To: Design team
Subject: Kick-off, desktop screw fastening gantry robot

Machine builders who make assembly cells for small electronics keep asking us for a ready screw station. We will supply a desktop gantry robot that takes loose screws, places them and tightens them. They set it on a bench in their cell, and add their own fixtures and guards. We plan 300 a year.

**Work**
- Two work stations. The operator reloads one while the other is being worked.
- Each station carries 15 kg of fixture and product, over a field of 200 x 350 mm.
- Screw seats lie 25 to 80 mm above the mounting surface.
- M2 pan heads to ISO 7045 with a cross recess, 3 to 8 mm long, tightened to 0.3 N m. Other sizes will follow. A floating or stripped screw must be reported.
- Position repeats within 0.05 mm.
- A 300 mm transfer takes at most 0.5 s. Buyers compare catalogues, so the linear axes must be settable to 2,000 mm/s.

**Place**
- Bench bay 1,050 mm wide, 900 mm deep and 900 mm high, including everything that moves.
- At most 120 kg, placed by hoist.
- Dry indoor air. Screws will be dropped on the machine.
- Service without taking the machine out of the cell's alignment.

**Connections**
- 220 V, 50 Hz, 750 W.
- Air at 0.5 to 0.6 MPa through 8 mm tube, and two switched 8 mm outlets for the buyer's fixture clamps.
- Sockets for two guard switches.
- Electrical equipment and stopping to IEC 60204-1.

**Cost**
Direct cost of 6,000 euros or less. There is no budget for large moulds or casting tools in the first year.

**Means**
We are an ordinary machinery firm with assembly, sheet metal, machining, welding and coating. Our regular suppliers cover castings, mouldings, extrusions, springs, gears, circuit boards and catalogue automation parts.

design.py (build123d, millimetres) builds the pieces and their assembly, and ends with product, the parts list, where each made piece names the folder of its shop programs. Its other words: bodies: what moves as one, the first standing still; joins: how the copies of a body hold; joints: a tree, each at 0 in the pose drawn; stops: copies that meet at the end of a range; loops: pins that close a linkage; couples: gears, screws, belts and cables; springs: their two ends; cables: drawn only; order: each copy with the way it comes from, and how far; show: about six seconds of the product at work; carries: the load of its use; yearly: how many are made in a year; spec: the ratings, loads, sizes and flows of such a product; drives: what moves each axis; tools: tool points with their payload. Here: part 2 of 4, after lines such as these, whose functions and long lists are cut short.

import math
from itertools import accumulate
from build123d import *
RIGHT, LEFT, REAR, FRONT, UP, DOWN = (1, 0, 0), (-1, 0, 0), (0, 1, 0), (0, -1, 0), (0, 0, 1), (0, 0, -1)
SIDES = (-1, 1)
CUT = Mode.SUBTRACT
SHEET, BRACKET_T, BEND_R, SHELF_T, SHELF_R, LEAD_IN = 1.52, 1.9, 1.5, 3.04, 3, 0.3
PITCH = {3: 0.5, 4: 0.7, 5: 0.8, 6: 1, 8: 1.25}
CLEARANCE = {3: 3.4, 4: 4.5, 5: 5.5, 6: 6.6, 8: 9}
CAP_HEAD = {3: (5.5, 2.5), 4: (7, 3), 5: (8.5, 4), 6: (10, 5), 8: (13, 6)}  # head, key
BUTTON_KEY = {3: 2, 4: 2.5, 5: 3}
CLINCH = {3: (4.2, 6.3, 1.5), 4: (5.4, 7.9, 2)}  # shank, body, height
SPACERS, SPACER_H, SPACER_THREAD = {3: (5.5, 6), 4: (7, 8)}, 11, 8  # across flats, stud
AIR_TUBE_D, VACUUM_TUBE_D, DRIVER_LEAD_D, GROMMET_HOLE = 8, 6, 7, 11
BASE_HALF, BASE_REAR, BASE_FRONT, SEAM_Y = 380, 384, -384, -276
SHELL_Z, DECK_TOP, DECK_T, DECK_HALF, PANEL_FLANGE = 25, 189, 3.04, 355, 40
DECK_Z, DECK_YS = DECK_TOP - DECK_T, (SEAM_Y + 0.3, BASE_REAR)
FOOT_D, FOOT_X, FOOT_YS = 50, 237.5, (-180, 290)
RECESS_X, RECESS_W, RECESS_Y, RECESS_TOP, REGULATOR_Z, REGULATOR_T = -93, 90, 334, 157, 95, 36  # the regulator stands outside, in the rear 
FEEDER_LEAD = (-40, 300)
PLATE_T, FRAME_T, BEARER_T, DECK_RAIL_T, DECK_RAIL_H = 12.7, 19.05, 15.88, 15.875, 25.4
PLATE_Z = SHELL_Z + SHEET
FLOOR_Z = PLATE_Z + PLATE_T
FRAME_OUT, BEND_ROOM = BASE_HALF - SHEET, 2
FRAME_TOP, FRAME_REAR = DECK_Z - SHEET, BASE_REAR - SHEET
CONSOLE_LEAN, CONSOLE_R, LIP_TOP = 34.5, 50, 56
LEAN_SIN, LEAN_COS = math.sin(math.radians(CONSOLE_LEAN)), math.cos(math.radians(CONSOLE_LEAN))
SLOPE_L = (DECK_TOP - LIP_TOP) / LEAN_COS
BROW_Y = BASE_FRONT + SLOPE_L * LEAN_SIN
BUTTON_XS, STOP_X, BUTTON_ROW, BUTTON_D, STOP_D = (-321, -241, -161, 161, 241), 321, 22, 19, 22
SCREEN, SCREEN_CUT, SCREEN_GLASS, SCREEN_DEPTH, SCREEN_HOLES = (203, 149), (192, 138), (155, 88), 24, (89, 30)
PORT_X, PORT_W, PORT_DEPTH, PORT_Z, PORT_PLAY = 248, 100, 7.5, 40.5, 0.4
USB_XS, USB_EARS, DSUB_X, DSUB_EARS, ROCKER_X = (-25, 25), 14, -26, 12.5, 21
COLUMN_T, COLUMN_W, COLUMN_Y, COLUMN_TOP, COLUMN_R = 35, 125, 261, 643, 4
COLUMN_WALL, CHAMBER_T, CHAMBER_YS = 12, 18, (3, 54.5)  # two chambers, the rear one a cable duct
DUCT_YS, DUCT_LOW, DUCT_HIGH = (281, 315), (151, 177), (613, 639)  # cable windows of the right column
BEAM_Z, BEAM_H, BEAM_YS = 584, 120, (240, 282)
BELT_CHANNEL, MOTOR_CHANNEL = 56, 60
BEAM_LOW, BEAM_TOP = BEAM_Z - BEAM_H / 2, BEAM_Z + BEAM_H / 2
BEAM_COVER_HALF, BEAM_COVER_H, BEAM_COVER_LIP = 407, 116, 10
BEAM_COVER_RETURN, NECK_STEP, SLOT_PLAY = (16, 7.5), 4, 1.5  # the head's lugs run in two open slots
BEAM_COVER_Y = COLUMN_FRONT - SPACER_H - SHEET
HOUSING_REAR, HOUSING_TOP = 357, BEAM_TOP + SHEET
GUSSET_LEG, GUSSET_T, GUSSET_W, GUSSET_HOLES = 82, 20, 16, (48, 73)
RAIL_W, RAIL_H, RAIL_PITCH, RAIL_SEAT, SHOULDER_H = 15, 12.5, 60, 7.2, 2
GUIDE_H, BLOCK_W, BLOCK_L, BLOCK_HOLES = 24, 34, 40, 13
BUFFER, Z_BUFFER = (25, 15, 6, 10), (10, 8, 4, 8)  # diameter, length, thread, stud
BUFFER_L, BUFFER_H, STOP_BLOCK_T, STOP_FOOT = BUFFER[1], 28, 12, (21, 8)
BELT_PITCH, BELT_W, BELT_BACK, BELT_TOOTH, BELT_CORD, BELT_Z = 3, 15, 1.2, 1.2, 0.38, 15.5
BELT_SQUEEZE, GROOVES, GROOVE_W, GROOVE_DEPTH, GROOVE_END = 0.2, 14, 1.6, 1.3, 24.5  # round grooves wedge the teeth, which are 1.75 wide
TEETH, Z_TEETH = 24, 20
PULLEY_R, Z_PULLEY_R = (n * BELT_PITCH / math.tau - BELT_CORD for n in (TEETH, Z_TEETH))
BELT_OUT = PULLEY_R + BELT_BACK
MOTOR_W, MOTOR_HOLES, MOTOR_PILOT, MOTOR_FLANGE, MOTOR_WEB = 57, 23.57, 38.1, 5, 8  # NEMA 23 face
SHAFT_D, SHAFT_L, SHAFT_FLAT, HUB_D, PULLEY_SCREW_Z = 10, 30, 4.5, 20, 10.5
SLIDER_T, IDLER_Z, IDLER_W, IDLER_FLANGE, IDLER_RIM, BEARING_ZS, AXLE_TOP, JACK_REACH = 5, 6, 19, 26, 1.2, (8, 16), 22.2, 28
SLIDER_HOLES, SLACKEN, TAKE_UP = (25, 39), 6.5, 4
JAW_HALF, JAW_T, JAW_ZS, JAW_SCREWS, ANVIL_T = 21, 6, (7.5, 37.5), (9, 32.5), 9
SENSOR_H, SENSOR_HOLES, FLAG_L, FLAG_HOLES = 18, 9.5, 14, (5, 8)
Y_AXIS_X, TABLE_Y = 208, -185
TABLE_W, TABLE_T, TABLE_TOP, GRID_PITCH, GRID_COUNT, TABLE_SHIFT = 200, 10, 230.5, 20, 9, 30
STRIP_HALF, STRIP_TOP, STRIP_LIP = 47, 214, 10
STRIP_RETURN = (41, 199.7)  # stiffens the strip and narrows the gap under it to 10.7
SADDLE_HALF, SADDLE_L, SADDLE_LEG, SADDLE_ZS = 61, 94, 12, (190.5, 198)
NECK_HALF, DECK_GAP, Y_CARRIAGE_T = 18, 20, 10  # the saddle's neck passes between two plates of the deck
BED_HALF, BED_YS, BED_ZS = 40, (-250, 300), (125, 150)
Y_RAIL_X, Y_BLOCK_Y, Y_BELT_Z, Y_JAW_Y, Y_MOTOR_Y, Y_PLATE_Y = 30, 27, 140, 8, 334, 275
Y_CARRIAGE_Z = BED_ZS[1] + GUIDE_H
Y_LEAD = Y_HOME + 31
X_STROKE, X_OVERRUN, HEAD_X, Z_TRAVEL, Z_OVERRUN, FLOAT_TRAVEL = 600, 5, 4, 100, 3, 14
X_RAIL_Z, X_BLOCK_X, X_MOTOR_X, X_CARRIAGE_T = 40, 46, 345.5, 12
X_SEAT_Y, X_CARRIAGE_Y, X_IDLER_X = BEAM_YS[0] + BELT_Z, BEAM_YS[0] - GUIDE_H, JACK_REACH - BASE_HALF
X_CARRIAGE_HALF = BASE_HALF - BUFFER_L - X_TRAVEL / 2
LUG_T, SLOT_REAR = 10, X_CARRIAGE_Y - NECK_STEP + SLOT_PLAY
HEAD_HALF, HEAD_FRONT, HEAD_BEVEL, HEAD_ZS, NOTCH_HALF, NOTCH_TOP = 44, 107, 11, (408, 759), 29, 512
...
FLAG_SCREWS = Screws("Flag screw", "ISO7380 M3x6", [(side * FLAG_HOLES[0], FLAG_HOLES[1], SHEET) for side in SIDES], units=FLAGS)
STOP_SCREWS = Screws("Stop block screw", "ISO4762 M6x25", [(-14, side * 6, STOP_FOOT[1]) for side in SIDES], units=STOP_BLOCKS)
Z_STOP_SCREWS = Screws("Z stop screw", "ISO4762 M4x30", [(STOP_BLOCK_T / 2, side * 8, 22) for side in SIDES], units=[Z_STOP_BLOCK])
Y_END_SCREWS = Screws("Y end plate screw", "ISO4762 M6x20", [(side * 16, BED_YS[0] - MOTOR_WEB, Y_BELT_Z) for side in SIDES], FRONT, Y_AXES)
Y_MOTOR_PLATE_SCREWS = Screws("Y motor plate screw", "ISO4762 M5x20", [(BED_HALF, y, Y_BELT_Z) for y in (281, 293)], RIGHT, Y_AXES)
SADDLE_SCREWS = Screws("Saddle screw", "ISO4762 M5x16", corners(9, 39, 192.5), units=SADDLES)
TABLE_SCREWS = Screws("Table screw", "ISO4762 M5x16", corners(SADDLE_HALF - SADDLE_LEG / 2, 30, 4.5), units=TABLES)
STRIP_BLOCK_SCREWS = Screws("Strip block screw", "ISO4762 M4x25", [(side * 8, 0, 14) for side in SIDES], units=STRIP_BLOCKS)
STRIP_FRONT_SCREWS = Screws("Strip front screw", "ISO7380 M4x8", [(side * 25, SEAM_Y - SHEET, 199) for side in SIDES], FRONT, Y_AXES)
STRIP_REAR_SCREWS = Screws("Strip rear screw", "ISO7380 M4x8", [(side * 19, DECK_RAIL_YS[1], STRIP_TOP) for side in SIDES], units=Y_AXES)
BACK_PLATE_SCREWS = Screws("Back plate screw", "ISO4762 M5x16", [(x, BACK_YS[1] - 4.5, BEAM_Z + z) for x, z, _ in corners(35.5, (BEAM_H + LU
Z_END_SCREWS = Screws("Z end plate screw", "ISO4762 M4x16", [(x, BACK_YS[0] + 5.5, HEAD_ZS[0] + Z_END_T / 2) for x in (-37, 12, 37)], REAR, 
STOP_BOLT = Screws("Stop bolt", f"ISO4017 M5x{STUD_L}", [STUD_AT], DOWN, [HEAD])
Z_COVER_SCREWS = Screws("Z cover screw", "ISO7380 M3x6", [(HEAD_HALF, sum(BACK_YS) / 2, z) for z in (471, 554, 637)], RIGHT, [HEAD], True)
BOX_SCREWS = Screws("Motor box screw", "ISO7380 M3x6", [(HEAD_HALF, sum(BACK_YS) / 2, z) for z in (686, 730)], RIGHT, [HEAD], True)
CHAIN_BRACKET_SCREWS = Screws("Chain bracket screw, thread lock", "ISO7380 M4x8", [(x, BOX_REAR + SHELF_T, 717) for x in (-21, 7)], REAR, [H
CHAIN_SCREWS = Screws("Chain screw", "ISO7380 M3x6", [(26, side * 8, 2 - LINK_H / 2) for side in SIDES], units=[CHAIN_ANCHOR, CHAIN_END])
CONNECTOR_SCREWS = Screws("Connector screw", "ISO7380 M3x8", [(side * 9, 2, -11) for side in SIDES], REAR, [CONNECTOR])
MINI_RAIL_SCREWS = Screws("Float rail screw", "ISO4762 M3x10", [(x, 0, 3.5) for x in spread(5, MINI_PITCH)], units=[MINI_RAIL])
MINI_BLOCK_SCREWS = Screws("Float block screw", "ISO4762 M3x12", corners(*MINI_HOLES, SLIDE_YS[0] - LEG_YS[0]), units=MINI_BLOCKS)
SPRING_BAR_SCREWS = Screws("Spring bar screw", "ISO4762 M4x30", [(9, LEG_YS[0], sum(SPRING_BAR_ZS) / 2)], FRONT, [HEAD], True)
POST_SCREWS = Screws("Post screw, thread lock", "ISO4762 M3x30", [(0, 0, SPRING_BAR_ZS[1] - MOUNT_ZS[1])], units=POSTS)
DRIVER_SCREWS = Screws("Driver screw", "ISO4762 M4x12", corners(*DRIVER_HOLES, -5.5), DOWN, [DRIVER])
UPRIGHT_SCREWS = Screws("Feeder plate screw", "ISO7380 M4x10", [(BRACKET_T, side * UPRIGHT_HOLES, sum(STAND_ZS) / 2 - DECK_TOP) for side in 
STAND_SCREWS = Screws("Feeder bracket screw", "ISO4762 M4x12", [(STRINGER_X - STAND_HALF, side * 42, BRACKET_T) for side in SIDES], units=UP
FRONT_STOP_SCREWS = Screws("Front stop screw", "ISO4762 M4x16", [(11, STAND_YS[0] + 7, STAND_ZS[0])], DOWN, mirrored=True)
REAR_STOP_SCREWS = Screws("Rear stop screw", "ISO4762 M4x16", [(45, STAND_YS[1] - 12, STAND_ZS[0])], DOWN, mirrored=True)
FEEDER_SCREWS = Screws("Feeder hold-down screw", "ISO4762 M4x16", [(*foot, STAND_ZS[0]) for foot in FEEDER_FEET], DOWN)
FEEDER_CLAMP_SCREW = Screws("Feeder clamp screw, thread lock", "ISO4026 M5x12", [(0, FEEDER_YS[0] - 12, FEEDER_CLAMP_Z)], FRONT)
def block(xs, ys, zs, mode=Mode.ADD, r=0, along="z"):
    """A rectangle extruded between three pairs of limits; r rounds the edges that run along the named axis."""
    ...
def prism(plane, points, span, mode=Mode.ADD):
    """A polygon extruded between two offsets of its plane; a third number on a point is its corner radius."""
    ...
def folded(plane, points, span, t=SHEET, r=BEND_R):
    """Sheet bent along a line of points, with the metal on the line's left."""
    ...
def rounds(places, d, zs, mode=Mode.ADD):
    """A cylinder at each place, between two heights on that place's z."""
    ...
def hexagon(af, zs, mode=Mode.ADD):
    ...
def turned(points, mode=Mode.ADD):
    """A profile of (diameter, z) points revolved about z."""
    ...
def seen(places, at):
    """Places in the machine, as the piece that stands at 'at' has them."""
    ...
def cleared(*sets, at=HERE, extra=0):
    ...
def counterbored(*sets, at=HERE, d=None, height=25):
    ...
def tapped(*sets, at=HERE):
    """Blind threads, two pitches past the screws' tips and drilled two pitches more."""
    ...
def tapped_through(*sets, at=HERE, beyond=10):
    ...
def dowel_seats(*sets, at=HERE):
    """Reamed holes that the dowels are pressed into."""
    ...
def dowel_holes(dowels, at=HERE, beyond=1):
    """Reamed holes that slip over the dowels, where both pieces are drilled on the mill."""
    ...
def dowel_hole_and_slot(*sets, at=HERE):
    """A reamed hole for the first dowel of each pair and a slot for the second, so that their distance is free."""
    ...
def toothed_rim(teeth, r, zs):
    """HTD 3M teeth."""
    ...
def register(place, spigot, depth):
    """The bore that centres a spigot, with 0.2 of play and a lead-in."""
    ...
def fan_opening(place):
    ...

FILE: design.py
def make_rear_panel():
    with BuildPart() as panel:
        block(about(0, 2 * FRAME_OUT - 1), (FRAME_REAR, BASE_REAR), (PLATE_Z + 0.5, FRAME_TOP - 0.5), r=2, along="y")
        fan_opening(FANS[0])
        with Locations(INLET):
            Box(27.5, 31.5, 10, mode=CUT)  # IEC 60320 C14 inlet with fuse drawer
        block(about(RECESS_X, RECESS_W), (FRAME_REAR, BASE_REAR), (0, RECESS_TOP), CUT, r=2, along="y")
        cleared(REAR_SCREWS, EARTH_STUDS)
        rounds(INLET_SCREWS.places, CLINCH[3][0], (0, -8), CUT)  # clinch nuts
    return panel.part


def make_regulator_recess():
    """Walls the regulator off from the electrics; it is open to the rear and below."""
    left, right = about(RECESS_X, RECESS_W)
    with BuildPart() as recess:
        folded(Plane.XY, [(right, FRAME_REAR), (right, RECESS_Y), (left, RECESS_Y), (left, FRAME_REAR)], (FLOOR_Z + 0.5, RECESS_TOP - BEND_R - 1))
        folded(Plane.YZ, [(RECESS_Y, RECESS_TOP - 10), (RECESS_Y, RECESS_TOP), (FRAME_REAR, RECESS_TOP)], (left + BEND_R + 1, right - BEND_R - 1))
        cleared(REGULATOR_SCREWS)
        rounds(RECESS_GROMMETS, GROMMET_HOLE, (0, -SHEET), CUT)
    return recess.part


def make_centre_deck():
    """The deck is three plates, parted under the cover strips; each slides out to the rear for service."""
    with BuildPart() as deck:
        block(about(0, 2 * (Y_AXIS_X - DECK_GAP)), DECK_YS, (0, DECK_T), r=1)
        cleared(DECK_END_SCREWS, STAND_SCREWS, at=Pos(0, 0, DECK_Z), extra=0.5)
        rounds([FEEDER_LEAD], GROMMET_HOLE, (0, DECK_T), CUT)
    return deck.part


def make_side_deck():
    with BuildPart() as deck:
        block((Y_AXIS_X + DECK_GAP, DECK_HALF), DECK_YS, (0, DECK_T), r=1)
        cleared(DECK_END_SCREWS, DECK_SIDE_SCREWS, at=Pos(0, 0, DECK_Z), extra=0.5)
    return deck.part


def make_console_face():
    corner_l = CONSOLE_R / LEAN_SIN
    with BuildPart() as face:
        folded(Plane.YZ, [(SEAM_Y, DECK_TOP - 21), (SEAM_Y, DECK_TOP), (BROW_Y, DECK_TOP), (BASE_FRONT, LIP_TOP), (BASE_FRONT, SHELL_Z)], (-BASE_HALF, BASE_HALF))
        with BuildSketch(Plane(PANEL)):  # round corners, and the lip cut back to the ports
            with Locations((BASE_HALF - CONSOLE_R, corner_l - SLOPE_L / 2)):
                Rectangle(CONSOLE_R + 5, corner_l + 5, align=(Align.MIN, Align.MAX))
                Ellipse(CONSOLE_R, corner_l, mode=CUT)
            with Locations((PORT_X - PORT_W / 2, 1 - SLOPE_L / 2)):
                Rectangle(BASE_HALF, 50, align=(Align.MIN, Align.MAX))
            mirror(about=Plane.YZ)
        extrude(amount=30, both=True, mode=CUT)
        for side in SIDES:  # the rear flange ends inside the cheeks
            block((side * (BASE_HALF - 2), side * BASE_HALF), (SEAM_Y - SHEET - BEND_R, SEAM_Y), (DECK_TOP - 30, DECK_TOP), CUT)
        with Locations(PANEL):
            Box(*SCREEN_CUT, 6, mode=CUT)
        rounds(BUTTONS, BUTTON_D + 0.4, (1, -3), CUT)
        rounds([STOP_BUTTON], STOP_D + 0.5, (1, -3), CUT)
        rounds(CONSOLE_SCREWS.places, CLINCH[4][0], (0, -20), CUT)  # clinch nuts
    return face.part


def console_cheek(side):
    """The console's side, rolled round the corner; its top edge is square to the sheet and carries the face."""
    centre = Vector(BASE_HALF - CONSOLE_R, BASE_FRONT + CONSOLE_R)

    def under_face(y):
        return LIP_TOP + ((y - BASE_FRONT) * LEAN_COS - SHEET) / LEAN_SIN

    def edge_z(angle):
        s = math.sin(math.radians(angle))
        return under_face(centre.Y - CONSOLE_R * s + SHEET * LEAN_COS * s * s)

    with BuildPart() as cheek:
        end = PORT_X + PORT_W / 2
        prism(Plane.XY, [(end, BASE_FRONT), (BASE_HALF, BASE_FRONT, CONSOLE_R), (BASE_HALF, SEAM_Y), (FRAME_OUT, SEAM_Y),
                         (FRAME_OUT, BASE_FRONT + SHEET, CONSOLE_R - SHEET), (end, BASE_FRONT + SHEET)], (SHELL_Z, DECK_TOP - SHEET))
        brow = BROW_Y + SHEET * (1 - LEAN_SIN) / LEAN_COS
        prism(Plane.YZ, [(centre.Y, edge_z(0)), (brow, DECK_TOP - SHEET, BEND_R), (SEAM_Y, DECK_TOP - SHEET), (SEAM_Y, DECK_TOP), (BASE_FRONT, DECK_TOP),
                         (BASE_FRONT, edge_z(0))], (0, BASE_HALF + 1), CUT)
        block((0, centre.X), (BASE_FRONT - 1, centre.Y), (edge_z(90), DECK_TOP), CUT)
        for angle in range(0, 91, 10):
            with BuildSketch(Plane(Pos(centre) * Rot(0, 0, -angle) * Rot(90, 0, 0))):
                with Locations((CONSOLE_R, edge_z(angle))):
                    Rectangle(10, 100, align=(Align.CENTER, Align.MIN))
        loft(mode=CUT)
        if side < 0:
            mirror(about=Plane.YZ, mode=Mode.REPLACE)
    return cheek.part


def make_left_cheek():
    return console_cheek(-1)


def make_right_cheek():
    return console_cheek(1)


def make_console_floor():
    front, tongue = BASE_FRONT + SHEET, 340
    half = [(FRAME_OUT, front, CONSOLE_R - SHEET), (FRAME_OUT, SEAM_Y - 0.5), (tongue, SEAM_Y - 0.5), (tongue, SEAM_Y + 22, 3)]
    with BuildPart() as floor:
        prism(Plane.XY, half + [(-x, *rest) for x, *rest in half[::-1]], (0, SHEET))
        for side in SIDES:
            block(about(side * PORT_X, PORT_W + 2 * (SHEET + PORT_PLAY)), (BASE_FRONT, front + PORT_DEPTH), (0, SHEET), CUT)
        cleared(CONSOLE_FLOOR_SCREWS, at=Pos(0, 0, SHELL_Z), extra=1)
        cleared(EARTH_STUDS, at=Pos(0, 0, SHELL_Z))
    return floor.part


def port_channel():
    reach = PORT_DEPTH - SHEET
    folded(Plane.XZ, [(PORT_W / 2, reach), (PORT_W / 2, 0), (-PORT_W / 2, 0), (-PORT_W / 2, reach)], (PORT_Z - SHELL_Z, PORT_Z - LIP_TOP + 0.5))


def make_usb_plate():
    with BuildPart() as plate:
        port_channel()
        with Locations(*[(x, 0) for x in USB_XS]):
            Box(15, 8, 6, mode=CUT)
        cleared(USB_SCREWS, at=PORTS[0])
    return plate.part


def make_power_plate():
    with BuildPart() as plate:
        port_channel()
        prism(Plane.XY, [(DSUB_X + x, y, 2) for x, y in ((-8, -4.7), (8, -4.7), (9.5, 4.7), (-9.5, 4.7))], (0, -SHEET), CUT)  # DE-9
        block(about(ROCKER_X, 27.7), about(0, 22.2), (0, -SHEET), CUT)
        cleared(DSUB_SCREWS, at=PORTS[1])
    return plate.part


# Gantry

def column(side):
    """An extrusion with two chambers; the bolts bear on its thick inner wall and are reached through the outer one."""
    at = COLUMNS[side > 0]
    outer_wall = (side * (COLUMN_WALL + CHAMBER_T), side * COLUMN_T)
    with BuildPart() as post:
        block((0, side * COLUMN_T), about(0, COLUMN_W), (SHELL_Z, COLUMN_TOP), r=COLUMN_R)
        for way in SIDES:
            block((side * COLUMN_WALL, outer_wall[0]), [way * y for y in CHAMBER_YS], (SHELL_Z, COLUMN_TOP), CUT, r=1)
        counterbored(COLUMN_BOLTS, at=at, d=16)
        counterbored(BEAM_BOLTS, at=at, d=11.5)
        counterbored(X_JACK_SCREW, at=at)
        tapped_through(BEAM_COVER_SCREWS, at=at, beyond=14)
        tapped(GUSSET_SIDE_SCREWS, CAP_SCREWS, at=at)
        rounds(seen(BUFFERS, at), BUFFER[2], (0, -COLUMN_WALL - 2), CUT)  # past the rounded corner of the chamber
        dowel_hole_and_slot(COLUMN_DOWELS, BEAM_DOWELS, at=at)
        fixings = [(way * 42, 235 + z) for way in SIDES for z in spread(11, 10)] + [(-49, 546), (-49, 571), (-49, 163), (49, 163)]  # M3, for accessories
        rounds([facing((0, y, z), RIGHT) for y, z in fixings], 3, outer_wall, CUT)
        if side > 0:
            for zs in (DUCT_LOW, DUCT_HIGH):
                block((0, COLUMN_WALL + 2), [y - COLUMN_Y for y in DUCT_YS], zs, CUT, r=3.5, along="x")
    return post.part


def make_left_column():
    return column(-1)


def make_right_column():
    return column(1)


def make_column_cap():
    with BuildPart() as cap:
        block(about(0, COLUMN_T), about(0, COLUMN_W), (0, DECK_T), r=COLUMN_R)
        with Locations(*seen(CAP_SCREWS.places[:2], COLUMN_CAPS[0])):
            CounterSinkHole(CLEARANCE[3] / 2, 3.36, counter_sink_angle=90)
    return cap.part


def make_gusset():
    with BuildPart() as gusset:
        prism(Plane.XZ, [(0, 0), (0, -GUSSET_LEG), (GUSSET_T, -GUSSET_LEG, 2), (GUSSET_T, -GUSSET_T, 16), (GUSSET_LEG, -GUSSET_T, 2), (GUSSET_LEG, 0)], about(0, GUSSET_W))
        counterbored(GUSSET_SIDE_SCREWS, GUSSET_TOP_SCREWS, at=GUSSETS[0])
        middle = sum(GUSSET_HOLES) / 2
        rounds([facing((0, 0, -middle), RIGHT), facing((middle, 0, 0), DOWN)], 3.8, (0, GUSSET_T), CUT)  # a plain hole between each pair of screws
    return gusset.part


def make_beam():
    xs, depth = (-BASE_HALF, BASE_HALF), BEAM_YS[1] - BEAM_YS[0]
    with BuildPart() as beam:
        block(xs, (0, depth), about(0, BEAM_H))
        block(xs, (-SHOULDER_H, 0), about(0, 2 * X_RAIL_Z - RAIL_W))  # shoulders that align the rails
        block(xs, (-SHOULDER_H, BELT_Z), about(0, BELT_CHANNEL), CUT)
        block(xs, (BELT_Z + MOTOR_WEB, depth), about(0, MOTOR_CHANNEL), CUT)
        register(seen(MOTORS, BEAM)[2], MOTOR_PILOT, MOTOR_WEB)
        rounds([facing((X_LEAD_X - 1, BELT_Z, X_SENSOR_Z - BEAM_Z), REAR)], 12, (0, MOTOR_WEB), CUT)  # the sensor's lead
        tapped(X_RAIL_SCREWS, BEAM_BOLTS, GUSSET_TOP_SCREWS, HOUSING_TOP_SCREWS, HOUSING_LOW_SCREWS, GUARD_SCREWS, CONNECTOR_SCREWS, at=BEAM)
        dowel_seats(BEAM_DOWELS, at=BEAM)
        tapped_through(MOTOR_SCREWS, SLIDER_SCREWS, SENSOR_SCREWS, at=BEAM)
    return beam.part


def make_beam_cover():
    (low, top), (deep, back) = about(0, BEAM_COVER_H), BEAM_COVER_RETURN
    with BuildPart() as cover:
        folded(Plane.YZ, [(deep, top - back), (deep, top), (0, top), (0, low), (deep, low), (deep, low + back)], (-BEAM_COVER_HALF, BEAM_COVER_HALF))
        for side in SIDES:  # only a short lip in front of the columns
            block((side * (BASE_HALF - 2), side * BEAM_COVER_HALF), (BEAM_COVER_LIP, deep), (low, top), CUT)
        cleared(BEAM_COVER_SCREWS, at=Pos(0, BEAM_COVER_Y, BEAM_Z), extra=0.5)
    return cover.part


def make_beam_housing():
    low = BEAM_LOW - SHEET
    with BuildPart() as housing:
        folded(Plane.YZ, [(270, low), (HOUSING_REAR, low), (HOUSING_REAR, HOUSING_TOP), (SLOT_REAR, HOUSING_TOP)], about(0, 2 * BASE_HALF - 1))
        block(HARNESS_XS, about(CHAIN_Y, LINK_W + 4), (BEAM_TOP, HOUSING_TOP), CUT, r=5)  # the harness rises into the chain
        fan_opening(FANS[1])
        cleared(HOUSING_TOP_SCREWS, HOUSING_LOW_SCREWS, extra=0.7)
        rounds(CHAIN_SCREWS.places, CLINCH[3][0], (0, -8), CUT)  # clinch nuts
        rounds(JAW_SET_SCREWS.places[:1], 7, (0, BEAM_H), CUT)  # a key reaches the belt clamp
    return housing.part


def make_beam_guard():
    with BuildPart() as guard:
        block(about(0, 2 * BASE_HALF - 1), (SLOT_REAR, COLUMN_Y - GUSSET_W / 2 - 1), (BEAM_LOW - SHEET, BEAM_LOW), r=2)
        cleared(GUARD_SCREWS, extra=0.3)
    return guard.part


def make_housing_end():
    with BuildPart() as end:
        block(about(0, SHEET), (COLUMN_Y + COLUMN_W / 2 - HOUSING_REAR, -SHEET), about(0, BEAM_H), r=BEND_R + 0.5, along="x")
    return end.part


# Pieces that the four belt drives share

def make_idler_axle():
    low, journal = BEARING_ZS[0], 7.99
    with BuildPart() as axle:
        turned([(5.3, low), (journal - 0.6, low), (journal, low + 0.3), (journal, AXLE_TOP - 1), (10.4, AXLE_TOP - 1), (10.4, AXLE_TOP), (5.3, AXLE_TOP)])
    return axle.part


def make_idler_slider():
    near, far = SLIDER_HOLES[0] - SLACKEN, SLIDER_HOLES[1] + TAKE_UP
    with BuildPart() as slider:
        block((-24, 50), (-11, 11), (0, SLIDER_T))
        block((-24, -16), (-11, 11), (0, BELT_Z + 5.5))
        rounds([HERE], 10.4, (0, BEARING_ZS[0]))
        with BuildSketch():
            with Locations(((near + far) / 2, 0)):
                SlotCenterToCenter(far - near, CLEARANCE[4])
        extrude(amount=SLIDER_T, mode=CUT)
        tapped_through(AXLE_SCREWS, JACK_SCREWS, at=IDLERS[0], beyond=3)
    return slider.part


def make_belt_clamp():
    """Its heel lands on the anvil when the belt's back is squeezed; seven teeth of each end of an open belt lie in it."""
    face, heel = PULLEY_R + BELT_SQUEEZE, GROOVE_END + 0.5
    with BuildPart() as groove:
        block(about(0, GROOVE_W), (face - GROOVE_DEPTH, BELT_OUT), (0, GROOVE_END))
        fillet(groove.edges(), GROOVE_W / 2 - 0.01)
    with BuildPart() as clamp:
        block((-JAW_HALF, JAW_HALF), (face - JAW_T, face), JAW_ZS)
        block((-JAW_HALF, JAW_HALF), (face, BELT_OUT), (heel, JAW_ZS[1]))
        with GridLocations(BELT_PITCH, 0, GROOVES, 1):
            add(groove.part, mode=CUT)
        tapped_through(Y_JAW_SCREWS, at=JAWS[0])
    return clamp.part


def make_y_anvil():
    with BuildPart() as anvil:
        block((-JAW_HALF, JAW_HALF), (BELT_OUT, Y_CARRIAGE_Z - Y_BELT_Z), JAW_ZS, r=2, along="y")
        cleared(Y_JAW_SCREWS, at=JAWS[0])
    return anvil.part


def make_x_anvil():
    with BuildPart() as anvil:
        block((-JAW_HALF, JAW_HALF), (BELT_OUT, BELT_OUT + ANVIL_T), (JAW_ZS[0], BELT_Z + GUIDE_H))
        cleared(JAW_SET_SCREWS, at=JAWS[2])
        tapped(X_ANVIL_SCREWS, at=JAWS[2])
    return anvil.part


def make_z_anvil():
    with BuildPart() as anvil:
        block((-Z_ANVIL_HALF, Z_ANVIL_HALF), (BELT_OUT, BELT_OUT + ANVIL_T), JAW_ZS, r=2, along="y")
        cleared(JAW_SET_SCREWS, Z_ANVIL_SCREWS, at=JAWS[3])
    return anvil.part

def make_stop_block():
    """Its screws stand in a foot toward the carriage, far from the edge that it would tip on."""
    reach, high = STOP_FOOT
    with BuildPart() as stop:
        prism(Plane.XZ, [(-reach, 0), (STOP_BLOCK_T, 0), (STOP_BLOCK_T, BUFFER_H + 10), (0, BUFFER_H + 10), (0, high, 6.5), (-reach, high)], about(0, 24))
        cleared(STOP_SCREWS, at=STOP_BLOCKS[0])
        rounds([BUFFER_SEAT], BUFFER[2], (0, -STOP_BLOCK_T), CUT)
    return stop.part


def make_z_stop_block():
    with BuildPart() as stop:
        block((0, STOP_BLOCK_T), about(0, 27), (0, BUFFER_H + 6))
        counterbored(Z_STOP_SCREWS, at=Z_STOP_BLOCK)
        rounds([BUFFER_SEAT], Z_BUFFER[2], (0, -STOP_BLOCK_T), CUT)
    return stop.part


def flag(length):
    with BuildPart() as vane:
        folded(Plane.YZ, [(-SHEET / 2, length), (-SHEET / 2, 0), (12.5, 0)], (-10, 10))
        cleared(FLAG_SCREWS, at=FLAGS[0])
    return vane.part


def make_home_flag():
    return flag(FLAG_L)


def make_x_home_flag():
    return flag(FLAG_L + BELT_Z)


# Y axes

def make_y_bed():
    at, top = Y_AXES[0], BED_ZS[1]
    rebate = BED_HALF - MOTOR_WEB
    with BuildPart() as bed:
        prism(Plane.XY, [(-BED_HALF, BED_YS[0]), (BED_HALF, BED_YS[0]), (BED_HALF, Y_PLATE_Y - 8), (rebate, Y_PLATE_Y - 8, 7), (rebate, BED_YS[1]), (-BED_HALF, BED_YS[1])], BED_ZS)
        for side in SIDES:  # shoulders that align the rails
            edge = Y_RAIL_X - RAIL_W / 2
            block((side * (edge - 4), side * edge), BED_YS, (top, top + SHOULDER_H))
        counterbored(BED_SCREWS, at=at)
        tapped(Y_RAIL_SCREWS, SENSOR_SCREWS, STOP_SCREWS, SLIDER_SCREWS, Y_END_SCREWS, Y_MOTOR_PLATE_SCREWS, at=at)
        dowel_hole_and_slot(BED_DOWELS, at=at)
        rounds([(0, Y_LEAD)], 12, BED_ZS, CUT)  # the sensor's lead
    return bed.part


def make_y_motor_plate():
    tail, under_rail = Y_PLATE_Y - Y_MOTOR_Y, BED_ZS[1] - Y_BELT_Z - 1
    with BuildPart() as plate:
        prism(Plane.XY, [(tail, -30, 3), (30, -30, 3), (30, 30, 3), (-32, 30, 3), (-32, under_rail, 8), (tail, under_rail, 3)], (0, MOTOR_WEB))
        register(HERE, MOTOR_PILOT, MOTOR_WEB)
        tapped_through(MOTOR_SCREWS, at=MOTORS[0])
        cleared(Y_MOTOR_PLATE_SCREWS, at=MOTORS[0])
    return plate.part


def make_y_end_plate():
    at = Y_AXES[0] * Pos(0, BED_YS[0], BED_ZS[1])
    with BuildPart() as plate:
        prism(Plane.XZ, [(-24, -23, 3), (66, -23, 3), (66, -1, 3), (24, -1, 8), (24, BUFFER_H + 7, 3), (-24, BUFFER_H + 7, 3)], (0, MOTOR_WEB))
        cleared(Y_END_SCREWS, JACK_SCREWS, at=at)
        rounds([facing((0, 0, BUFFER_H), FRONT)], BUFFER[2], (0, MOTOR_WEB), CUT)
    return plate.part


def make_y_carriage():
    at = SADDLES[0] * Pos(0, 0, Y_CARRIAGE_Z)
    with BuildPart() as carriage:
        block((-50, BED_HALF + JAW_ZS[1] + 2), about(0, SADDLE_L), (0, Y_CARRIAGE_T), r=4)
        counterbored(BLOCK_SCREWS, Y_JAW_SCREWS, at=at)
        tapped_through(SADDLE_SCREWS, FLAG_SCREWS, at=at)
        dowel_holes(SADDLE_DOWELS, at, beyond=Y_CARRIAGE_T)
    return carriage.part


def make_saddle():
    ys, top = about(0, SADDLE_L), TABLE_TOP - TABLE_T
    with BuildPart() as saddle:
        block((-SADDLE_HALF, SADDLE_HALF), ys, (SADDLE_ZS[0], top), r=2)
        block(about(0, 2 * (SADDLE_HALF - SADDLE_LEG)), ys, (SADDLE_ZS[1], top), CUT)  # the cover strip passes through
        block((-NECK_HALF, NECK_HALF), ys, (Y_CARRIAGE_Z + Y_CARRIAGE_T, SADDLE_ZS[0]))
        counterbored(SADDLE_SCREWS, at=SADDLES[0])
        tapped(TABLE_SCREWS, at=SADDLES[0])
        dowel_seats(SADDLE_DOWELS, TABLE_DOWELS, at=SADDLES[0])
    return saddle.part


def make_table():
    with BuildPart() as table:
        block(about(0, TABLE_W), about(0, TABLE_W), (0, TABLE_T), r=6)
        with GridLocations(GRID_PITCH, GRID_PITCH, GRID_COUNT, GRID_COUNT):
            Hole(2)  # M4, for fixtures
        for at in (TABLES[0], TABLES[0] * Pos(TABLE_SHIFT, 0)):  # the second position is further inward
            counterbored(TABLE_SCREWS, at=at)
            dowel_holes(TABLE_DOWELS, at)
    return table.part


def make_cover_strip():
    lip, flat = STRIP_TOP - STRIP_LIP, STRIP_HALF - SHEET - BEND_R
    right = [STRIP_RETURN, (STRIP_HALF, lip), (STRIP_HALF, STRIP_TOP)]
    with BuildPart() as strip:
        folded(Plane.XZ, right + [(-x, z) for x, z in right[::-1]], (-SEAM_Y - 2, -BASE_REAR))
        folded(Plane.YZ, [(SEAM_Y + 10, STRIP_TOP), (SEAM_Y - SHEET, STRIP_TOP), (SEAM_Y - SHEET, DECK_TOP + 0.5)], (-flat, flat))
        block((-STRIP_HALF, STRIP_HALF), (SEAM_Y - SHEET, SEAM_Y), (DECK_TOP + 0.5, STRIP_TOP - 4), r=2, along="y")
        cleared(STRIP_FRONT_SCREWS, STRIP_REAR_SCREWS, at=Y_AXES[0], extra=0.7)
    return strip.part


def make_strip_block():
    xs, ys, top = about(0, 2 * STRIP_RETURN[0] - 6), about(0, DECK_RAIL_T), STRIP_TOP - SHEET - DECK_TOP
    with BuildPart() as post:
        block(xs, ys, (3, top))
        block((-NECK_HALF, NECK_HALF), ys, (-DECK_T, top))  # stands on the deck rail, between the plates of the deck
        block(xs, about(ys[0], 4), (top - 2, top), CUT)  # room for the strip's bend
        counterbored(STRIP_BLOCK_SCREWS, at=STRIP_BLOCKS[0])
        tapped_through(STRIP_FRONT_SCREWS, at=STRIP_BLOCKS[0])
        tapped(STRIP_REAR_SCREWS, at=STRIP_BLOCKS[1])
    return post.part


# Head

def make_x_carriage():
    """A plate behind the beam cover, with two lugs that reach round the cover to the head."""
    at = HEAD * Pos(0, X_CARRIAGE_Y, BEAM_Z)
    half, lug, body, tall = X_CARRIAGE_HALF, HEAD_IN, BEAM_H / 2 - SLOT_PLAY, BEAM_H / 2 + LUG_T
    right = [(lug, -tall), (lug, -body, 8.5), (half, -body, 3), (half, body, 3), (lug, body, 8.5), (lug, tall)]
    with BuildPart() as carriage:
        prism(Plane.XZ, right + [(-x, -z, *r) for x, z, *r in right], (0, X_CARRIAGE_T))
        for side in SIDES:
            block((-lug, lug), (BACK_YS[1] - X_CARRIAGE_Y, 0), (side * BEAM_H / 2, side * tall))
            block((-half, half), (-NECK_STEP, 0), (side * body, side * tall), CUT)
        counterbored(BLOCK_SCREWS, X_ANVIL_SCREWS, at=at, height=8)
        tapped(BACK_PLATE_SCREWS, at=at)
        dowel_seats(HEAD_DOWELS, at=at)
        tapped_through(FLAG_SCREWS, at=at)
    return carriage.part


def make_z_back_plate():
    zs = (HEAD_ZS[0], HEAD_ZS[1] - 5)
    with BuildPart() as plate:
        block((-HEAD_IN, HEAD_IN), BACK_YS, zs)
        for side, end in zip(SIDES, zs):  # belt channel, with a land for the home sensor
            block(about(Z_BELT_X, 31), (BACK_YS[0], Z_SEAT_Y), (Z_SENSOR_AT[1] + side * SENSOR_LAND / 2, end + side * 10), CUT, r=7, along="y")
        register(seen(MOTORS, HEAD)[3], MOTOR_PILOT, BACK_YS[1] - BACK_YS[0])
        rounds([facing((30, BACK_YS[0], 695), REAR)], 16, (0, 10), CUT)  # the sensor's lead
        counterbored(Z_END_SCREWS, at=HEAD)
        for at in (HEAD, HEAD * Pos(0, 0, 25)):  # the second position sets the head higher for tall work
            counterbored(BACK_PLATE_SCREWS, at=at)
            dowel_holes(HEAD_DOWELS, at, beyond=LUG_T)
        tapped_through(Z_RAIL_SCREWS, MOTOR_SCREWS, SLIDER_SCREWS, SENSOR_SCREWS, Z_STOP_SCREWS, at=HEAD)
        tapped(Z_COVER_SCREWS, BOX_SCREWS, at=HEAD)
    return plate.part


def make_z_end_plate():
    at = HEAD * Pos(0, BACK_YS[0], HEAD_ZS[0])
    with BuildPart() as plate:
        block((-42, 42), (-22, 0), (0, Z_END_T), r=2)
        counterbored(JACK_SCREWS, at=at)
        tapped_through(STOP_BOLT, at=at)
        tapped(Z_END_SCREWS, at=at)
    return plate.part


def make_z_slide():
    left, (flag_x, flag_z) = Z_BELT_X - BELT_OUT, Z_SENSOR_AT
    with BuildPart() as slide:
        block((left, 41), SLIDE_YS, SLIDE_ZS, r=2, along="y")
        for side in SIDES:  # a tongue as wide as the float blocks goes down beside the feeder
            block((side * MINI_W / 2, side * (HEAD_HALF + 10)), SLIDE_YS, about(SLIDE_ZS[0], 2 * TONGUE_L), CUT, r=7, along="y")
        block((left - 10, flag_x + 15), (SLIDE_YS[1] - FLAG_REBATE, SLIDE_YS[1]), (flag_z - 11, SLIDE_ZS[1] + 10), CUT, r=3.5, along="y")  # keeps the flag's screws off the belt
        block((left - 10, left + JAW_T + 3), SLIDE_YS, about(Z_JAW_Z, 2 * JAW_HALF + 5), CUT, r=3.5, along="y")  # room for the belt clamp
        counterbored(BLOCK_SCREWS, at=HEAD)
        tapped_through(MINI_RAIL_SCREWS, SPRING_BAR_SCREWS, FLAG_SCREWS, at=HEAD)
        tapped(Z_ANVIL_SCREWS, at=HEAD)
    return slide.part


def make_spring_bar():
    with BuildPart() as bar:
        block(about(0, 2 * POST_X + 10), (LEG_YS[0], SLIDE_YS[0]), SPRING_BAR_ZS, r=2)
        cleared(SPRING_BAR_SCREWS, POST_SCREWS, at=HEAD)
    return bar.part


def make_spring_post():
    """Screwed in with thread lock, by a pin through its cross hole."""
    top, (foot, length) = SPRING_L - FLOAT_TRAVEL, POST_FOOT
    with BuildPart() as post:
        turned([(0, -length), (foot - 1, -length), (foot, 0.5 - length), (foot, -RELIEF), (foot - 1, -RELIEF), (foot - 1, 0), (POST_D, 0), (POST_D, top), (3, top),
                (3, top - POST_THREAD), (2.5, top - POST_THREAD), (2.5, top - POST_THREAD - 1), (0, top - POST_THREAD - 1)])
        rounds([facing((0, 0, POST_PIN[1]), REAR)], POST_PIN[0], about(0, POST_D), CUT)
    return post.part


def spring(wire, outside, *_):
    with BuildPart() as coil:
        rounds([HERE], outside, (0, SPRING_L))
        rounds([HERE], outside - 2 * wire, (0, SPRING_L), CUT)
    return coil.part


def make_driver_spring():
    return spring(*DRIVER_SPRING)


def make_nozzle_spring():
    return spring(*NOZZLE_SPRING)


def make_driver_mount():
    half, leg, front = DRIVER_W / 2 - 0.5, MINI_W / 2, BIT_Y - DRIVER_T / 2 - 1
    with BuildPart() as mount:
        prism(Plane.XY, [(-half, front, 5), (half, front, 5), (half, LEG_YS[1]), (-leg, LEG_YS[1]), (-leg, LEG_YS[0] - 9, 8.5), (-half, LEG_YS[0] - 9)], MOUNT_ZS)
        block((-leg, leg), LEG_YS, (MOUNT_ZS[0], MINI_BLOCK_ZS[0] + 12))
        register(facing((0, BIT_Y, MOUNT_ZS[1]), DOWN), NOSE_D, MOUNT_ZS[1] - MOUNT_ZS[0])
        rounds([(POST_X, POST_Y)], POST_FOOT[0], MOUNT_ZS, CUT)
        counterbored(DRIVER_SCREWS, at=HEAD)
        fixings = [facing((-half, y, sum(MOUNT_ZS) / 2), RIGHT) for y in MOUNT_FIXING_YS]  # M3, for accessories
        rounds(fixings, 3, (0, 5), CUT)
        rounds(fixings, 3 - PITCH[3], (0, 6.5), CUT)
        cleared(MINI_BLOCK_SCREWS, at=HEAD)
    return mount.part


def make_nozzle_bracket():
    half, top, tip = MINI_W / 2, MINI_BLOCK_ZS[1] + 12, BIT_Y - 12
    with BuildPart() as bracket:
        prism(Plane.YZ, [(tip, ARM_ZS[0]), (LEG_YS[1], ARM_ZS[0], 6), (LEG_YS[1], top), (LEG_YS[0], top), (LEG_YS[0], ARM_ZS[1], 12), (tip, ARM_ZS[1])], (-half, half))
        edge = -POST_X - 4.5  # a finger rises beside the driver's mount to the nozzle's spring
        prism(Plane.XZ, [(edge, 415), (-half, 415), (-half, top), (edge + 9, top), (edge + 9, MOUNT_ZS[1]), (edge, MOUNT_ZS[1])], [-y for y in LEG_YS])
        rounds([(0, BIT_Y)], GLAND_D + 1, ARM_ZS, CUT)  # the nozzle is centred on the bit before it is clamped
        rounds([(-POST_X, POST_Y, MOUNT_ZS[1])], POST_FOOT[0], (0, -POST_FOOT[1] - 1.5), CUT)
        rounds([(-POST_X, POST_Y, MOUNT_ZS[1])], POST_FOOT[0] - PITCH[POST_FOOT[0]], (0, -POST_FOOT[1] - 3), CUT)
        cleared(MINI_BLOCK_SCREWS, at=HEAD)
    return bracket.part


def make_vacuum_body():
    with BuildPart() as body:
        turned([(GLAND_D, 0), (VACUUM_D, 0), (VACUUM_D, 1 - VACUUM_L), (VACUUM_D - 2, -VACUUM_L), (SLEEVE_D, -VACUUM_L), (SLEEVE_D, -13.3), (GLAND_D - 1, -12.7),
                (GLAND_D - 1, -GLAND_THREAD), (GLAND_D, -GLAND_THREAD)])
        block((VACUUM_FLAT, VACUUM_D), about(0, VACUUM_D), (-VACUUM_L, 0), CUT)
        rounds([facing((0, 0, -VACUUM_PORT), RIGHT)], 5, (0, VACUUM_D), CUT)  # M5 port
    return body.part


def make_gland():
    """Guides the bit, closes the top of the vacuum body and clamps it to the arm."""
    low, bore = ARM_ZS[0] - ARM_ZS[1] - 5, BIT_D + 0.1
    with BuildPart() as gland:
        hexagon(GLAND_AF, (0, 6))
        turned([(GLAND_AF - 1, 6), (GLAND_AF + 5, 4.3), (GLAND_AF + 5, 6)], CUT)
        turned([(0, 0), (GLAND_D, 0), (GLAND_D, low + 0.7), (GLAND_D - 1.4, low), (0, low)])
        rounds([HERE], bore, (low, 6), CUT)
    return gland.part


def make_sleeve():
    """Screws in by its knurled collar, and is changed to suit the screw. The head is sucked square against the shoulder; air passes in the flutes of the bit."""
    length, seat, (shoulder, land) = SLEEVE_ZS[1] - SLEEVE_ZS[0], SLEEVE_SEAT, HEAD_SEAT_ZS
    with BuildPart() as sleeve:
        turned([(0, 0), (5.6, 0), (5.6, seat - COLLAR[1]), (COLLAR[0], seat - COLLAR[1]), (COLLAR[0], seat), (SLEEVE_D - 1, seat), (SLEEVE_D - 1, seat + RELIEF),
                (SLEEVE_D, seat + RELIEF), (SLEEVE_D, length - 0.5), (SLEEVE_D - 1, length), (0, length)])
        turned([(0, 0), (SLEEVE_BORE + 2 * LEAD_IN, 0), (SLEEVE_BORE, LEAD_IN), (SLEEVE_BORE, shoulder), (HEAD_SEAT_D, shoulder), (HEAD_SEAT_D, land),
                (SLEEVE_BORE, land + 0.3), (SLEEVE_BORE, length), (0, length)], CUT)
    return sleeve.part


def head_outline(inset, rear):
    """The head's plan with its two bevels, drawn inset from the outside."""
    half, front, bevel = HEAD_HALF - inset, HEAD_FRONT + inset, HEAD_BEVEL - inset * (2 - math.sqrt(2))
    return [(-half, rear), (-half, front + bevel), (bevel - half, front), (half - bevel, front), (half, front + bevel), (half, rear)]


def make_z_cover():
    with BuildPart() as cover:
        folded(Plane.XY, head_outline(0, BACK_YS[1]), HEAD_ZS)
        block((-NOTCH_HALF, NOTCH_HALF), about(HEAD_FRONT, 6), (HEAD_ZS[0] - 20, NOTCH_TOP), CUT, r=8, along="y")
        block((-HEAD_HALF, HEAD_HALF), BACK_YS, (BOX_LOW - 0.3, HEAD_ZS[1]), CUT)
        cleared(Z_COVER_SCREWS, at=HEAD, extra=0.4)
        rounds([facing((0, sum(BACK_YS) / 2, z), RIGHT) for z in (420, 461)], 3.8, (-HEAD_HALF, HEAD_HALF), CUT)
    return cover.part


def make_z_cover_cap():
    first, *bevels, last = head_outline(SHEET, BACK_YS[0])
    with BuildPart() as cap:
        prism(Plane.XY, [first, *[(*point, BEND_R) for point in bevels], last], (-SHEET, 0))
    return cap.part


def make_motor_box():
    top, xs = HEAD_ZS[1], (-HEAD_HALF, HEAD_HALF)
    with BuildPart() as box:
        folded(Plane.XZ, [(HEAD_HALF, BOX_LOW), (HEAD_HALF, top), (-HEAD_HALF, top), (-HEAD_HALF, BOX_LOW)], (-BACK_YS[0] - 0.3, -BOX_REAR))
        prism(Plane.YZ, [(BOX_REAR, top - BOX_BEVEL[1]), (BOX_REAR, top), (BOX_REAR - BOX_BEVEL[0], top), (BOX_REAR - BOX_BEVEL[0], top - SHEET - BEND_R)], xs, CUT)
        with BuildSketch(Plane.YZ):
            with Locations(*[(LOUVRE_Y, LOUVRE_Z + k * LOUVRE_PITCH) for k in range(LOUVRES)]):
                SlotOverall(LOUVRE_L, 2.5)
        extrude(amount=HEAD_HALF, both=True, mode=CUT)
        rounds(seen(GROMMETS, HEAD), GROMMET_HOLE, (0, -SHEET), CUT)
        lead = GROMMETS[0].position  # the screwdriver's lead is laid in from the edge with its plug on
        block((HEAD_IN, HEAD_HALF), (BACK_YS[0], lead.Y), about(lead.Z, 7.5), CUT)
        cleared(BOX_SCREWS, at=HEAD, extra=0.4)
    return box.part


def make_motor_box_back():
    top = HEAD_ZS[1]
    with BuildPart() as back:
        folded(Plane.YZ, [(BOX_REAR, BOX_LOW), (BOX_REAR, top - BOX_BEVEL[1]), (BOX_REAR - BOX_BEVEL[0], top - SHEET - BEND_R)], (-HEAD_IN, HEAD_IN))
        block((BOX_NOTCH[0], 2 * HEAD_HALF), about(BOX_REAR, 6), (BEAM_TOP, BOX_NOTCH[1]), CUT, r=4, along="y")  # open below, so that the box lifts off the harness
        rounds(seen(CHAIN_BRACKET_SCREWS.places, HEAD), CLINCH[4][0], (0, -8), CUT)  # clinch nuts
    return back.part


def make_chain_bracket():
    shelf = LINK_PINS[-1].Z - LINK_H / 2
    with BuildPart() as bracket:
        folded(Plane.YZ, [(CHAIN_Y + LINK_W / 2, shelf), (BOX_REAR, shelf), (BOX_REAR, BOX_LOW + 3)], (-30, 16), SHELF_T, SHELF_R)
        cleared(CHAIN_BRACKET_SCREWS, at=HEAD)
        tapped_through(CHAIN_SCREWS, at=HEAD)
    return bracket.part


# Feeder stand

def make_feeder_plate():
    at = Pos(0, 0, STAND_ZS[0])
    with BuildPart() as plate:
        block((-STAND_HALF, STAND_HALF), STAND_YS, (0, STAND_ZS[1] - STAND_ZS[0]), r=1)
        cleared(FRONT_STOP_SCREWS, REAR_STOP_SCREWS, FEEDER_SCREWS, at=at)
        tapped(UPRIGHT_SCREWS, at=at)
        tapped(UPRIGHT_SCREWS, at=at * Pos(0, 90))  # spare threads for side guides
    return plate.part


def make_feeder_bracket():
    with BuildPart() as bracket:
        folded(Plane.XZ, [(0, UPRIGHT_TOP - DECK_TOP), (0, 0), (26, 0)], about(0, UPRIGHT_W), BRACKET_T)
        block((8, 26), about(0, 106), (0, BRACKET_T), r=3)
        with BuildSketch():
            with Locations(*[(place.position.X, place.position.Y) for place in seen(STAND_SCREWS.places[2:], UPRIGHTS[1])]):
                SlotCenterToCenter(8, CLEARANCE[4], rotation=90)
        extrude(amount=BRACKET_T, mode=CUT)
        for row in range(UPRIGHT_ROWS):  # the feeder's height is set in steps
            cleared(UPRIGHT_SCREWS, at=UPRIGHTS[1] * Pos(0, 0, -row * UPRIGHT_PITCH))
    return bracket.part


def make_feeder_front_stop():
    at = Pos(0, STAND_YS[0], STAND_ZS[1])
    with BuildPart() as stop:
        block((-17, 17), (1, 13), (0, 20))
        tapped(FRONT_STOP_SCREWS, at=at)
        tapped_through(FEEDER_CLAMP_SCREW, at=at)
    return stop.part


def make_feeder_rear_stop():
    at = Pos(0, FEEDER_YS[1], STAND_ZS[1])
    with BuildPart() as stop:
        block((-55, 55), (0, STAND_YS[1] - FEEDER_YS[1]), (0, 18), r=1)
        tapped(REAR_STOP_SCREWS, at=at)
    return stop.part


def make_controller_board():
    with BuildPart() as board:
        block(about(0, BOARD_SIZE[0]), about(0, BOARD_SIZE[1]), (0, BOARD_T))
        rounds(seen(BOARD_SCREWS.places, BOARD), 3.2, (0, -BOARD_T), CUT)
    return board.part


# Bought: fasteners and machine elements

def make_screw(standard, d, length):
    tip = min(0.12 * d, 0.6)
    shank = [(0, -length), (d - 2 * tip, -length), (d, tip - length)]
    with BuildPart() as screw:
        if standard == "ISO4762":
            head, key = CAP_HEAD[d]
            turned(shank + [(d, 0), (head, 0), (head, 0.9 * d), (0.9 * head, d), (0, d)])
            hexagon(key, (0.45 * d, d), CUT)
        elif standard == "ISO7380":
            head, high = 1.9 * d, 0.55 * d
            turned(shank + [(d, 0), (head, 0), (head, 0.15 * high), (0.9 * head, 0.4 * high), (0.42 * head, high), (0, high)])
            hexagon(BUTTON_KEY[d], (0.35 * high, high), CUT)
        elif standard == "ISO10642":
            turned(shank + [(d, -0.62 * d), (2.24 * d, 0), (0, 0)])
            hexagon(BUTTON_KEY[d], (-0.44 * d, 0), CUT)
        elif standard == "ISO4017":
            turned(shank + [(d, 0), (0, 0)])
            hexagon(1.6 * d, (0, 0.7 * d))
        else:
            turned(shank + [(d, 0), (0, 0)])
            hexagon(d / 2, (-d / 2, 0), CUT)
    return screw.part


def make_nut(d, af, high):
    with BuildPart() as nut:
        hexagon(af, (0, high))
        rounds([HERE], d, (0, high), CUT)
    return nut.part


def make_clinch_nut(d):
    shank, body, high = CLINCH[d]
    with BuildPart() as nut:
        turned([(d, -0.9), (shank, -0.9), (shank, 0), (body, 0), (body, high), (d, high)])
    return nut.part


def make_dowel(d, length):
    with BuildPart() as dowel:
        rounds([HERE], d, (0, length))
        chamfer(dowel.edges().filter_by(GeomType.CIRCLE), d / 10)
    return dowel.part


def make_spacer(d):
    """Hexagon, with a tapped end at z = 0 and a stud at the other."""
    af, stud = SPACERS[d]
    with BuildPart() as spacer:
        hexagon(af, (0, SPACER_H))
        rounds([HERE], d, (SPACER_H, SPACER_H + stud))
        rounds([HERE], d, (0, SPACER_THREAD), CUT)
    return spacer.part


def make_bearing_ring(bore, outside):
    with BuildPart() as ring:
        turned([(bore, 0), (outside, 0), (outside, 5), (bore, 5)])
    return ring.part


def make_foot():
    with BuildPart() as foot:
        turned([(0, 0), (FOOT_D - 12, 0), (FOOT_D - 7, 3), (FOOT_D, PLATE_Z - 5), (FOOT_D, PLATE_Z), (8, PLATE_Z), (8, PLATE_Z + 12), (0, PLATE_Z + 12)])
    return foot.part


def make_lifting_plug():
    with BuildPart() as plug:
        turned([(0, -12), (8, -12), (8, 0), (16, 0), (16, 1), (15, 1.5), (0, 1.5)])
        hexagon(4, (-1.5, 1.5), CUT)
    return plug.part


def make_buffer(d, length, stud_d, stud):
    with BuildPart() as buffer:
        turned([(0, -stud), (stud_d, -stud), (stud_d, 0), (d, 0), (d, length - 1), (d - 2, length), (0, length)])
    return buffer.part


def make_bumper():
    with BuildPart() as bumper:
        rounds([HERE], BUMPER_D, (-BUMPER_THREAD, BUMPER_PAD))
        rounds([HERE], STOP_BOLT.d, (-BUMPER_THREAD, 0), CUT)
    return bumper.part


def make_harness_connector():
    """Socket and plug, mated; the socket has the mounting flange."""
    xs = about(0, CONNECTOR_L)
    with BuildPart() as connector:
        block(xs, (0, 35), (-4.5, 9), r=1, along="x")
        block(xs, (0, 2), (-16, 0))
        block(about(0, 1), (0, 35), (8, 9), CUT)
        cleared(CONNECTOR_SCREWS, at=CONNECTOR)
    return connector.part


def make_grommet(t):
    with BuildPart() as grommet:
        turned([(8.5, 1.5), (15, 1.5), (15, 0), (GROMMET_HOLE, 0), (GROMMET_HOLE, -t), (15, -t), (15, -t - 1.5), (8.5, -t - 1.5)])
    return grommet.part

def make_cable_tie():
    with BuildPart() as tie:
        with BuildSketch():
            with Locations((VACUUM_TUBE_D / 2, 0)):
                SlotCenterToCenter(VACUUM_TUBE_D, DRIVER_LEAD_D + 2)
                SlotCenterToCenter(VACUUM_TUBE_D, DRIVER_LEAD_D, mode=CUT)
        extrude(amount=1.25, both=True)
        block((2, 6.5), (DRIVER_LEAD_D / 2, DRIVER_LEAD_D / 2 + 3.5), about(0, 4.5))
    return tie.part


def make_edge_trim():
    with BuildPart() as trim:
        block((-5, 2), (-15, 15), (-2.5, 2.5), r=1.5, along="y")
        block((-5, 0), (-15, 15), about(0, SHEET - 0.06), CUT)
    return trim.part


def rail_section(width, height, play=0):
    """A rail's section, with a ball groove in each flank."""
    half, groove = width / 2 + play, 0.68 * height
    right = [(half, 0), (half, groove - 1.5), (half - 1.2, groove), (half, groove + 1.5), (half, height + play)]
    return right + [(-y, z) for y, z in right[::-1]]


def make_rail(length, holes):
    points = [(x, 0) for x in holes]
    with BuildPart() as rail:
        prism(Plane.YZ, rail_section(RAIL_W, RAIL_H), about(0, length))
        rounds(points, 4.5, (0, RAIL_H), CUT)
        rounds(points, 7.5, (RAIL_SEAT, RAIL_H), CUT)
    return rail.part


def make_guide_block():
    with BuildPart() as runner:
        block(about(0, 23), about(0, BLOCK_W), (4.5, GUIDE_H))
        block(about(0, BLOCK_L), about(0, BLOCK_W - 1), (4.5, GUIDE_H - 0.8), r=2, along="x")  # end caps and wipers
        prism(Plane.YZ, rail_section(RAIL_W, RAIL_H, 0.02), about(0, BLOCK_L), CUT)
        rounds([(0, side * BLOCK_HOLES, GUIDE_H) for side in SIDES], 4, (0, -6.5), CUT)
    return runner.part


def make_float_rail():
    points = [(x, 0) for x in spread(5, MINI_PITCH)]
    with BuildPart() as rail:
        prism(Plane.YZ, rail_section(12, 8), about(0, MINI_RAIL_L))
        rounds(points, 3.5, (0, 8), CUT)
        rounds(points, 6, (3.5, 8), CUT)
    return rail.part


def make_float_block():
    with BuildPart() as runner:
        block(about(0, 21.7), about(0, MINI_W), (3, MINI_H))
        block(about(0, MINI_L), about(0, MINI_W - 1), (3, MINI_H - 0.5))
        prism(Plane.YZ, rail_section(12, 8, 0.02), about(0, MINI_L), CUT)
        rounds(corners(*MINI_HOLES, MINI_H), 3, (0, -4), CUT)
    return runner.part


def make_motor(length, outlet):
    with BuildPart() as motor:
        block(about(0, MOTOR_W), about(0, MOTOR_W), (-length, 0), r=4)
        for x, y, _ in corners(MOTOR_W / 2, MOTOR_W / 2):  # the corners are relieved behind the flange
            block(about(x, 19), about(y, 19), (-length, -MOTOR_FLANGE), CUT, r=4)
        block((-MOTOR_W / 2 - 2, 0), (-10, 10), about(-outlet, 12), r=2, along="x")  # plug of the windings and the encoder
        rounds([HERE], MOTOR_PILOT, (0, 1.6))
        rounds(corners(MOTOR_HOLES, MOTOR_HOLES), 5, (0, -MOTOR_FLANGE), CUT)
        rounds([HERE], SHAFT_D + 0.04, (2, -40), CUT)
    return motor.part


def make_motor_shaft():
    with BuildPart() as shaft:
        turned([(0, -40), (SHAFT_D, -40), (SHAFT_D, SHAFT_L - 0.5), (SHAFT_D - 1, SHAFT_L), (0, SHAFT_L)])
        block((SHAFT_FLAT, SHAFT_D), about(0, SHAFT_D), (5, SHAFT_L), CUT)
        block(about(0, SHAFT_D), (SHAFT_FLAT, SHAFT_D), (5, SHAFT_L), CUT)
    return shaft.part


def make_pulley(teeth, r):
    low, top = about(MOTOR_WEB + BELT_Z, BELT_W + 2)
    with BuildPart() as pulley:
        toothed_rim(teeth, r, (low, top))
        rounds([(0, 0, low - 1), (0, 0, top)], 2 * r + 5, (0, 1))
        rounds([HERE], HUB_D, (low - 8, low - 1))
        rounds([HERE], SHAFT_D, (0, top + 1), CUT)
        rounds([facing((0, 0, PULLEY_SCREW_Z), way) for way in (RIGHT, REAR)], 4, (3, HUB_D), CUT)
    return pulley.part


def make_idler():
    top, seat = IDLER_Z + IDLER_W, 15.99
    with BuildPart() as idler:
        toothed_rim(TEETH, PULLEY_R, (IDLER_Z, top))
        rounds([(0, 0, IDLER_Z), (0, 0, top - IDLER_RIM)], IDLER_FLANGE, (0, IDLER_RIM))
        turned([(0, IDLER_Z), (0, top), (seat + 0.8, top), (seat, top - 0.4), (seat, BEARING_ZS[1]), (14, BEARING_ZS[1]), (14, BEARING_ZS[0] + 5),
                (seat, BEARING_ZS[0] + 5), (seat, IDLER_Z + 0.4), (seat + 0.8, IDLER_Z)], CUT)
    return idler.part


def make_belt(span, r):
    """The belt's back, from the idler to a pulley of radius r; its teeth are left out"""
    slant = 2 * math.atan2(PULLEY_R - r, span)
    lower = Vector(math.sin(slant), -math.cos(slant))
    pulley = Vector(span, PULLEY_R - r)
    with BuildPart() as belt:
        with BuildSketch(Plane.XY.offset(BELT_Z)):
            for back, mode in ((BELT_BACK, Mode.ADD), (0, CUT)):
                big, small = PULLEY_R + back, r + back
                with BuildLine():
                    Line((span, big), (0, big))
                    ThreePointArc((0, big), (-big, 0), lower * big)
                    Line(lower * big, pulley + lower * small)
                    ThreePointArc(pulley + lower * small, pulley + Vector(small, 0), (span, big))
                make_face(mode=mode)
        extrude(amount=BELT_W / 2, both=True)
    return belt.part


def make_home_sensor():
    with BuildPart() as sensor:
        block((-13, 13), (-3.5, 3.5), (0, 3), r=2)
        block((-3.5, 3.5), (-6.7, 6.7), (0, SENSOR_H))
        block((-3.5, 3.5), (-2.5, 2.5), (8, SENSOR_H), CUT)
        rounds([(side * SENSOR_HOLES, 0) for side in SIDES], 3.4, (0, 3), CUT)
    return sensor.part


def chain_cheeks(pin, reach, inner):
    """A pair of cheeks from a pivot at x = pin to x = reach; inner cheeks carry the pins and outer ones the eyes."""
    inside, outside = LINK_INSIDE / 2, LINK_W / 2
    ys = (inside, inside + 2) if inner else (inside + 2.2, outside)
    axes = [facing((pin, 0, 0), (0, side, 0)) for side in SIDES]
    rounds(axes, LINK_H, ys)
    for side in SIDES:
        block((pin, reach), [side * y for y in ys], about(0, LINK_H))
    if inner:
        rounds(axes, 5.8, (inside, outside))
    else:
        rounds(axes, 6, ys, CUT)


def make_chain_link():
    middle, half = LINK_PITCH / 2, LINK_H / 2
    with BuildPart() as link:
        chain_cheeks(0, middle + 2.5, False)
        chain_cheeks(LINK_PITCH, middle - 2.5, True)
        block(about(middle, 5), about(0, LINK_W), (-half, half))
        block(about(middle, 5), about(0, LINK_INSIDE), (1.6 - half, half - 1.6), CUT)
        block(about(middle, LINK_PITCH - 2), about(0, LINK_INSIDE - 0.4), (half - 1.6, half))
        block(about(middle, LINK_PITCH - 6), about(0, LINK_INSIDE - 0.4), (-half, 1.6 - half))
    return link.part


def make_chain_end(inner):
    half = LINK_H / 2
    with BuildPart() as end:
        chain_cheeks(0, CHAIN_END_L, inner)
        block((12, CHAIN_END_L), about(0, LINK_W), (-half, 2 - half))
        prism(Plane.XZ, [(12, half), (CHAIN_END_L, 4 - half), (CHAIN_END_L, half)], about(0, LINK_W), CUT)
        cleared(CHAIN_SCREWS, at=CHAIN_END)
    return end.part
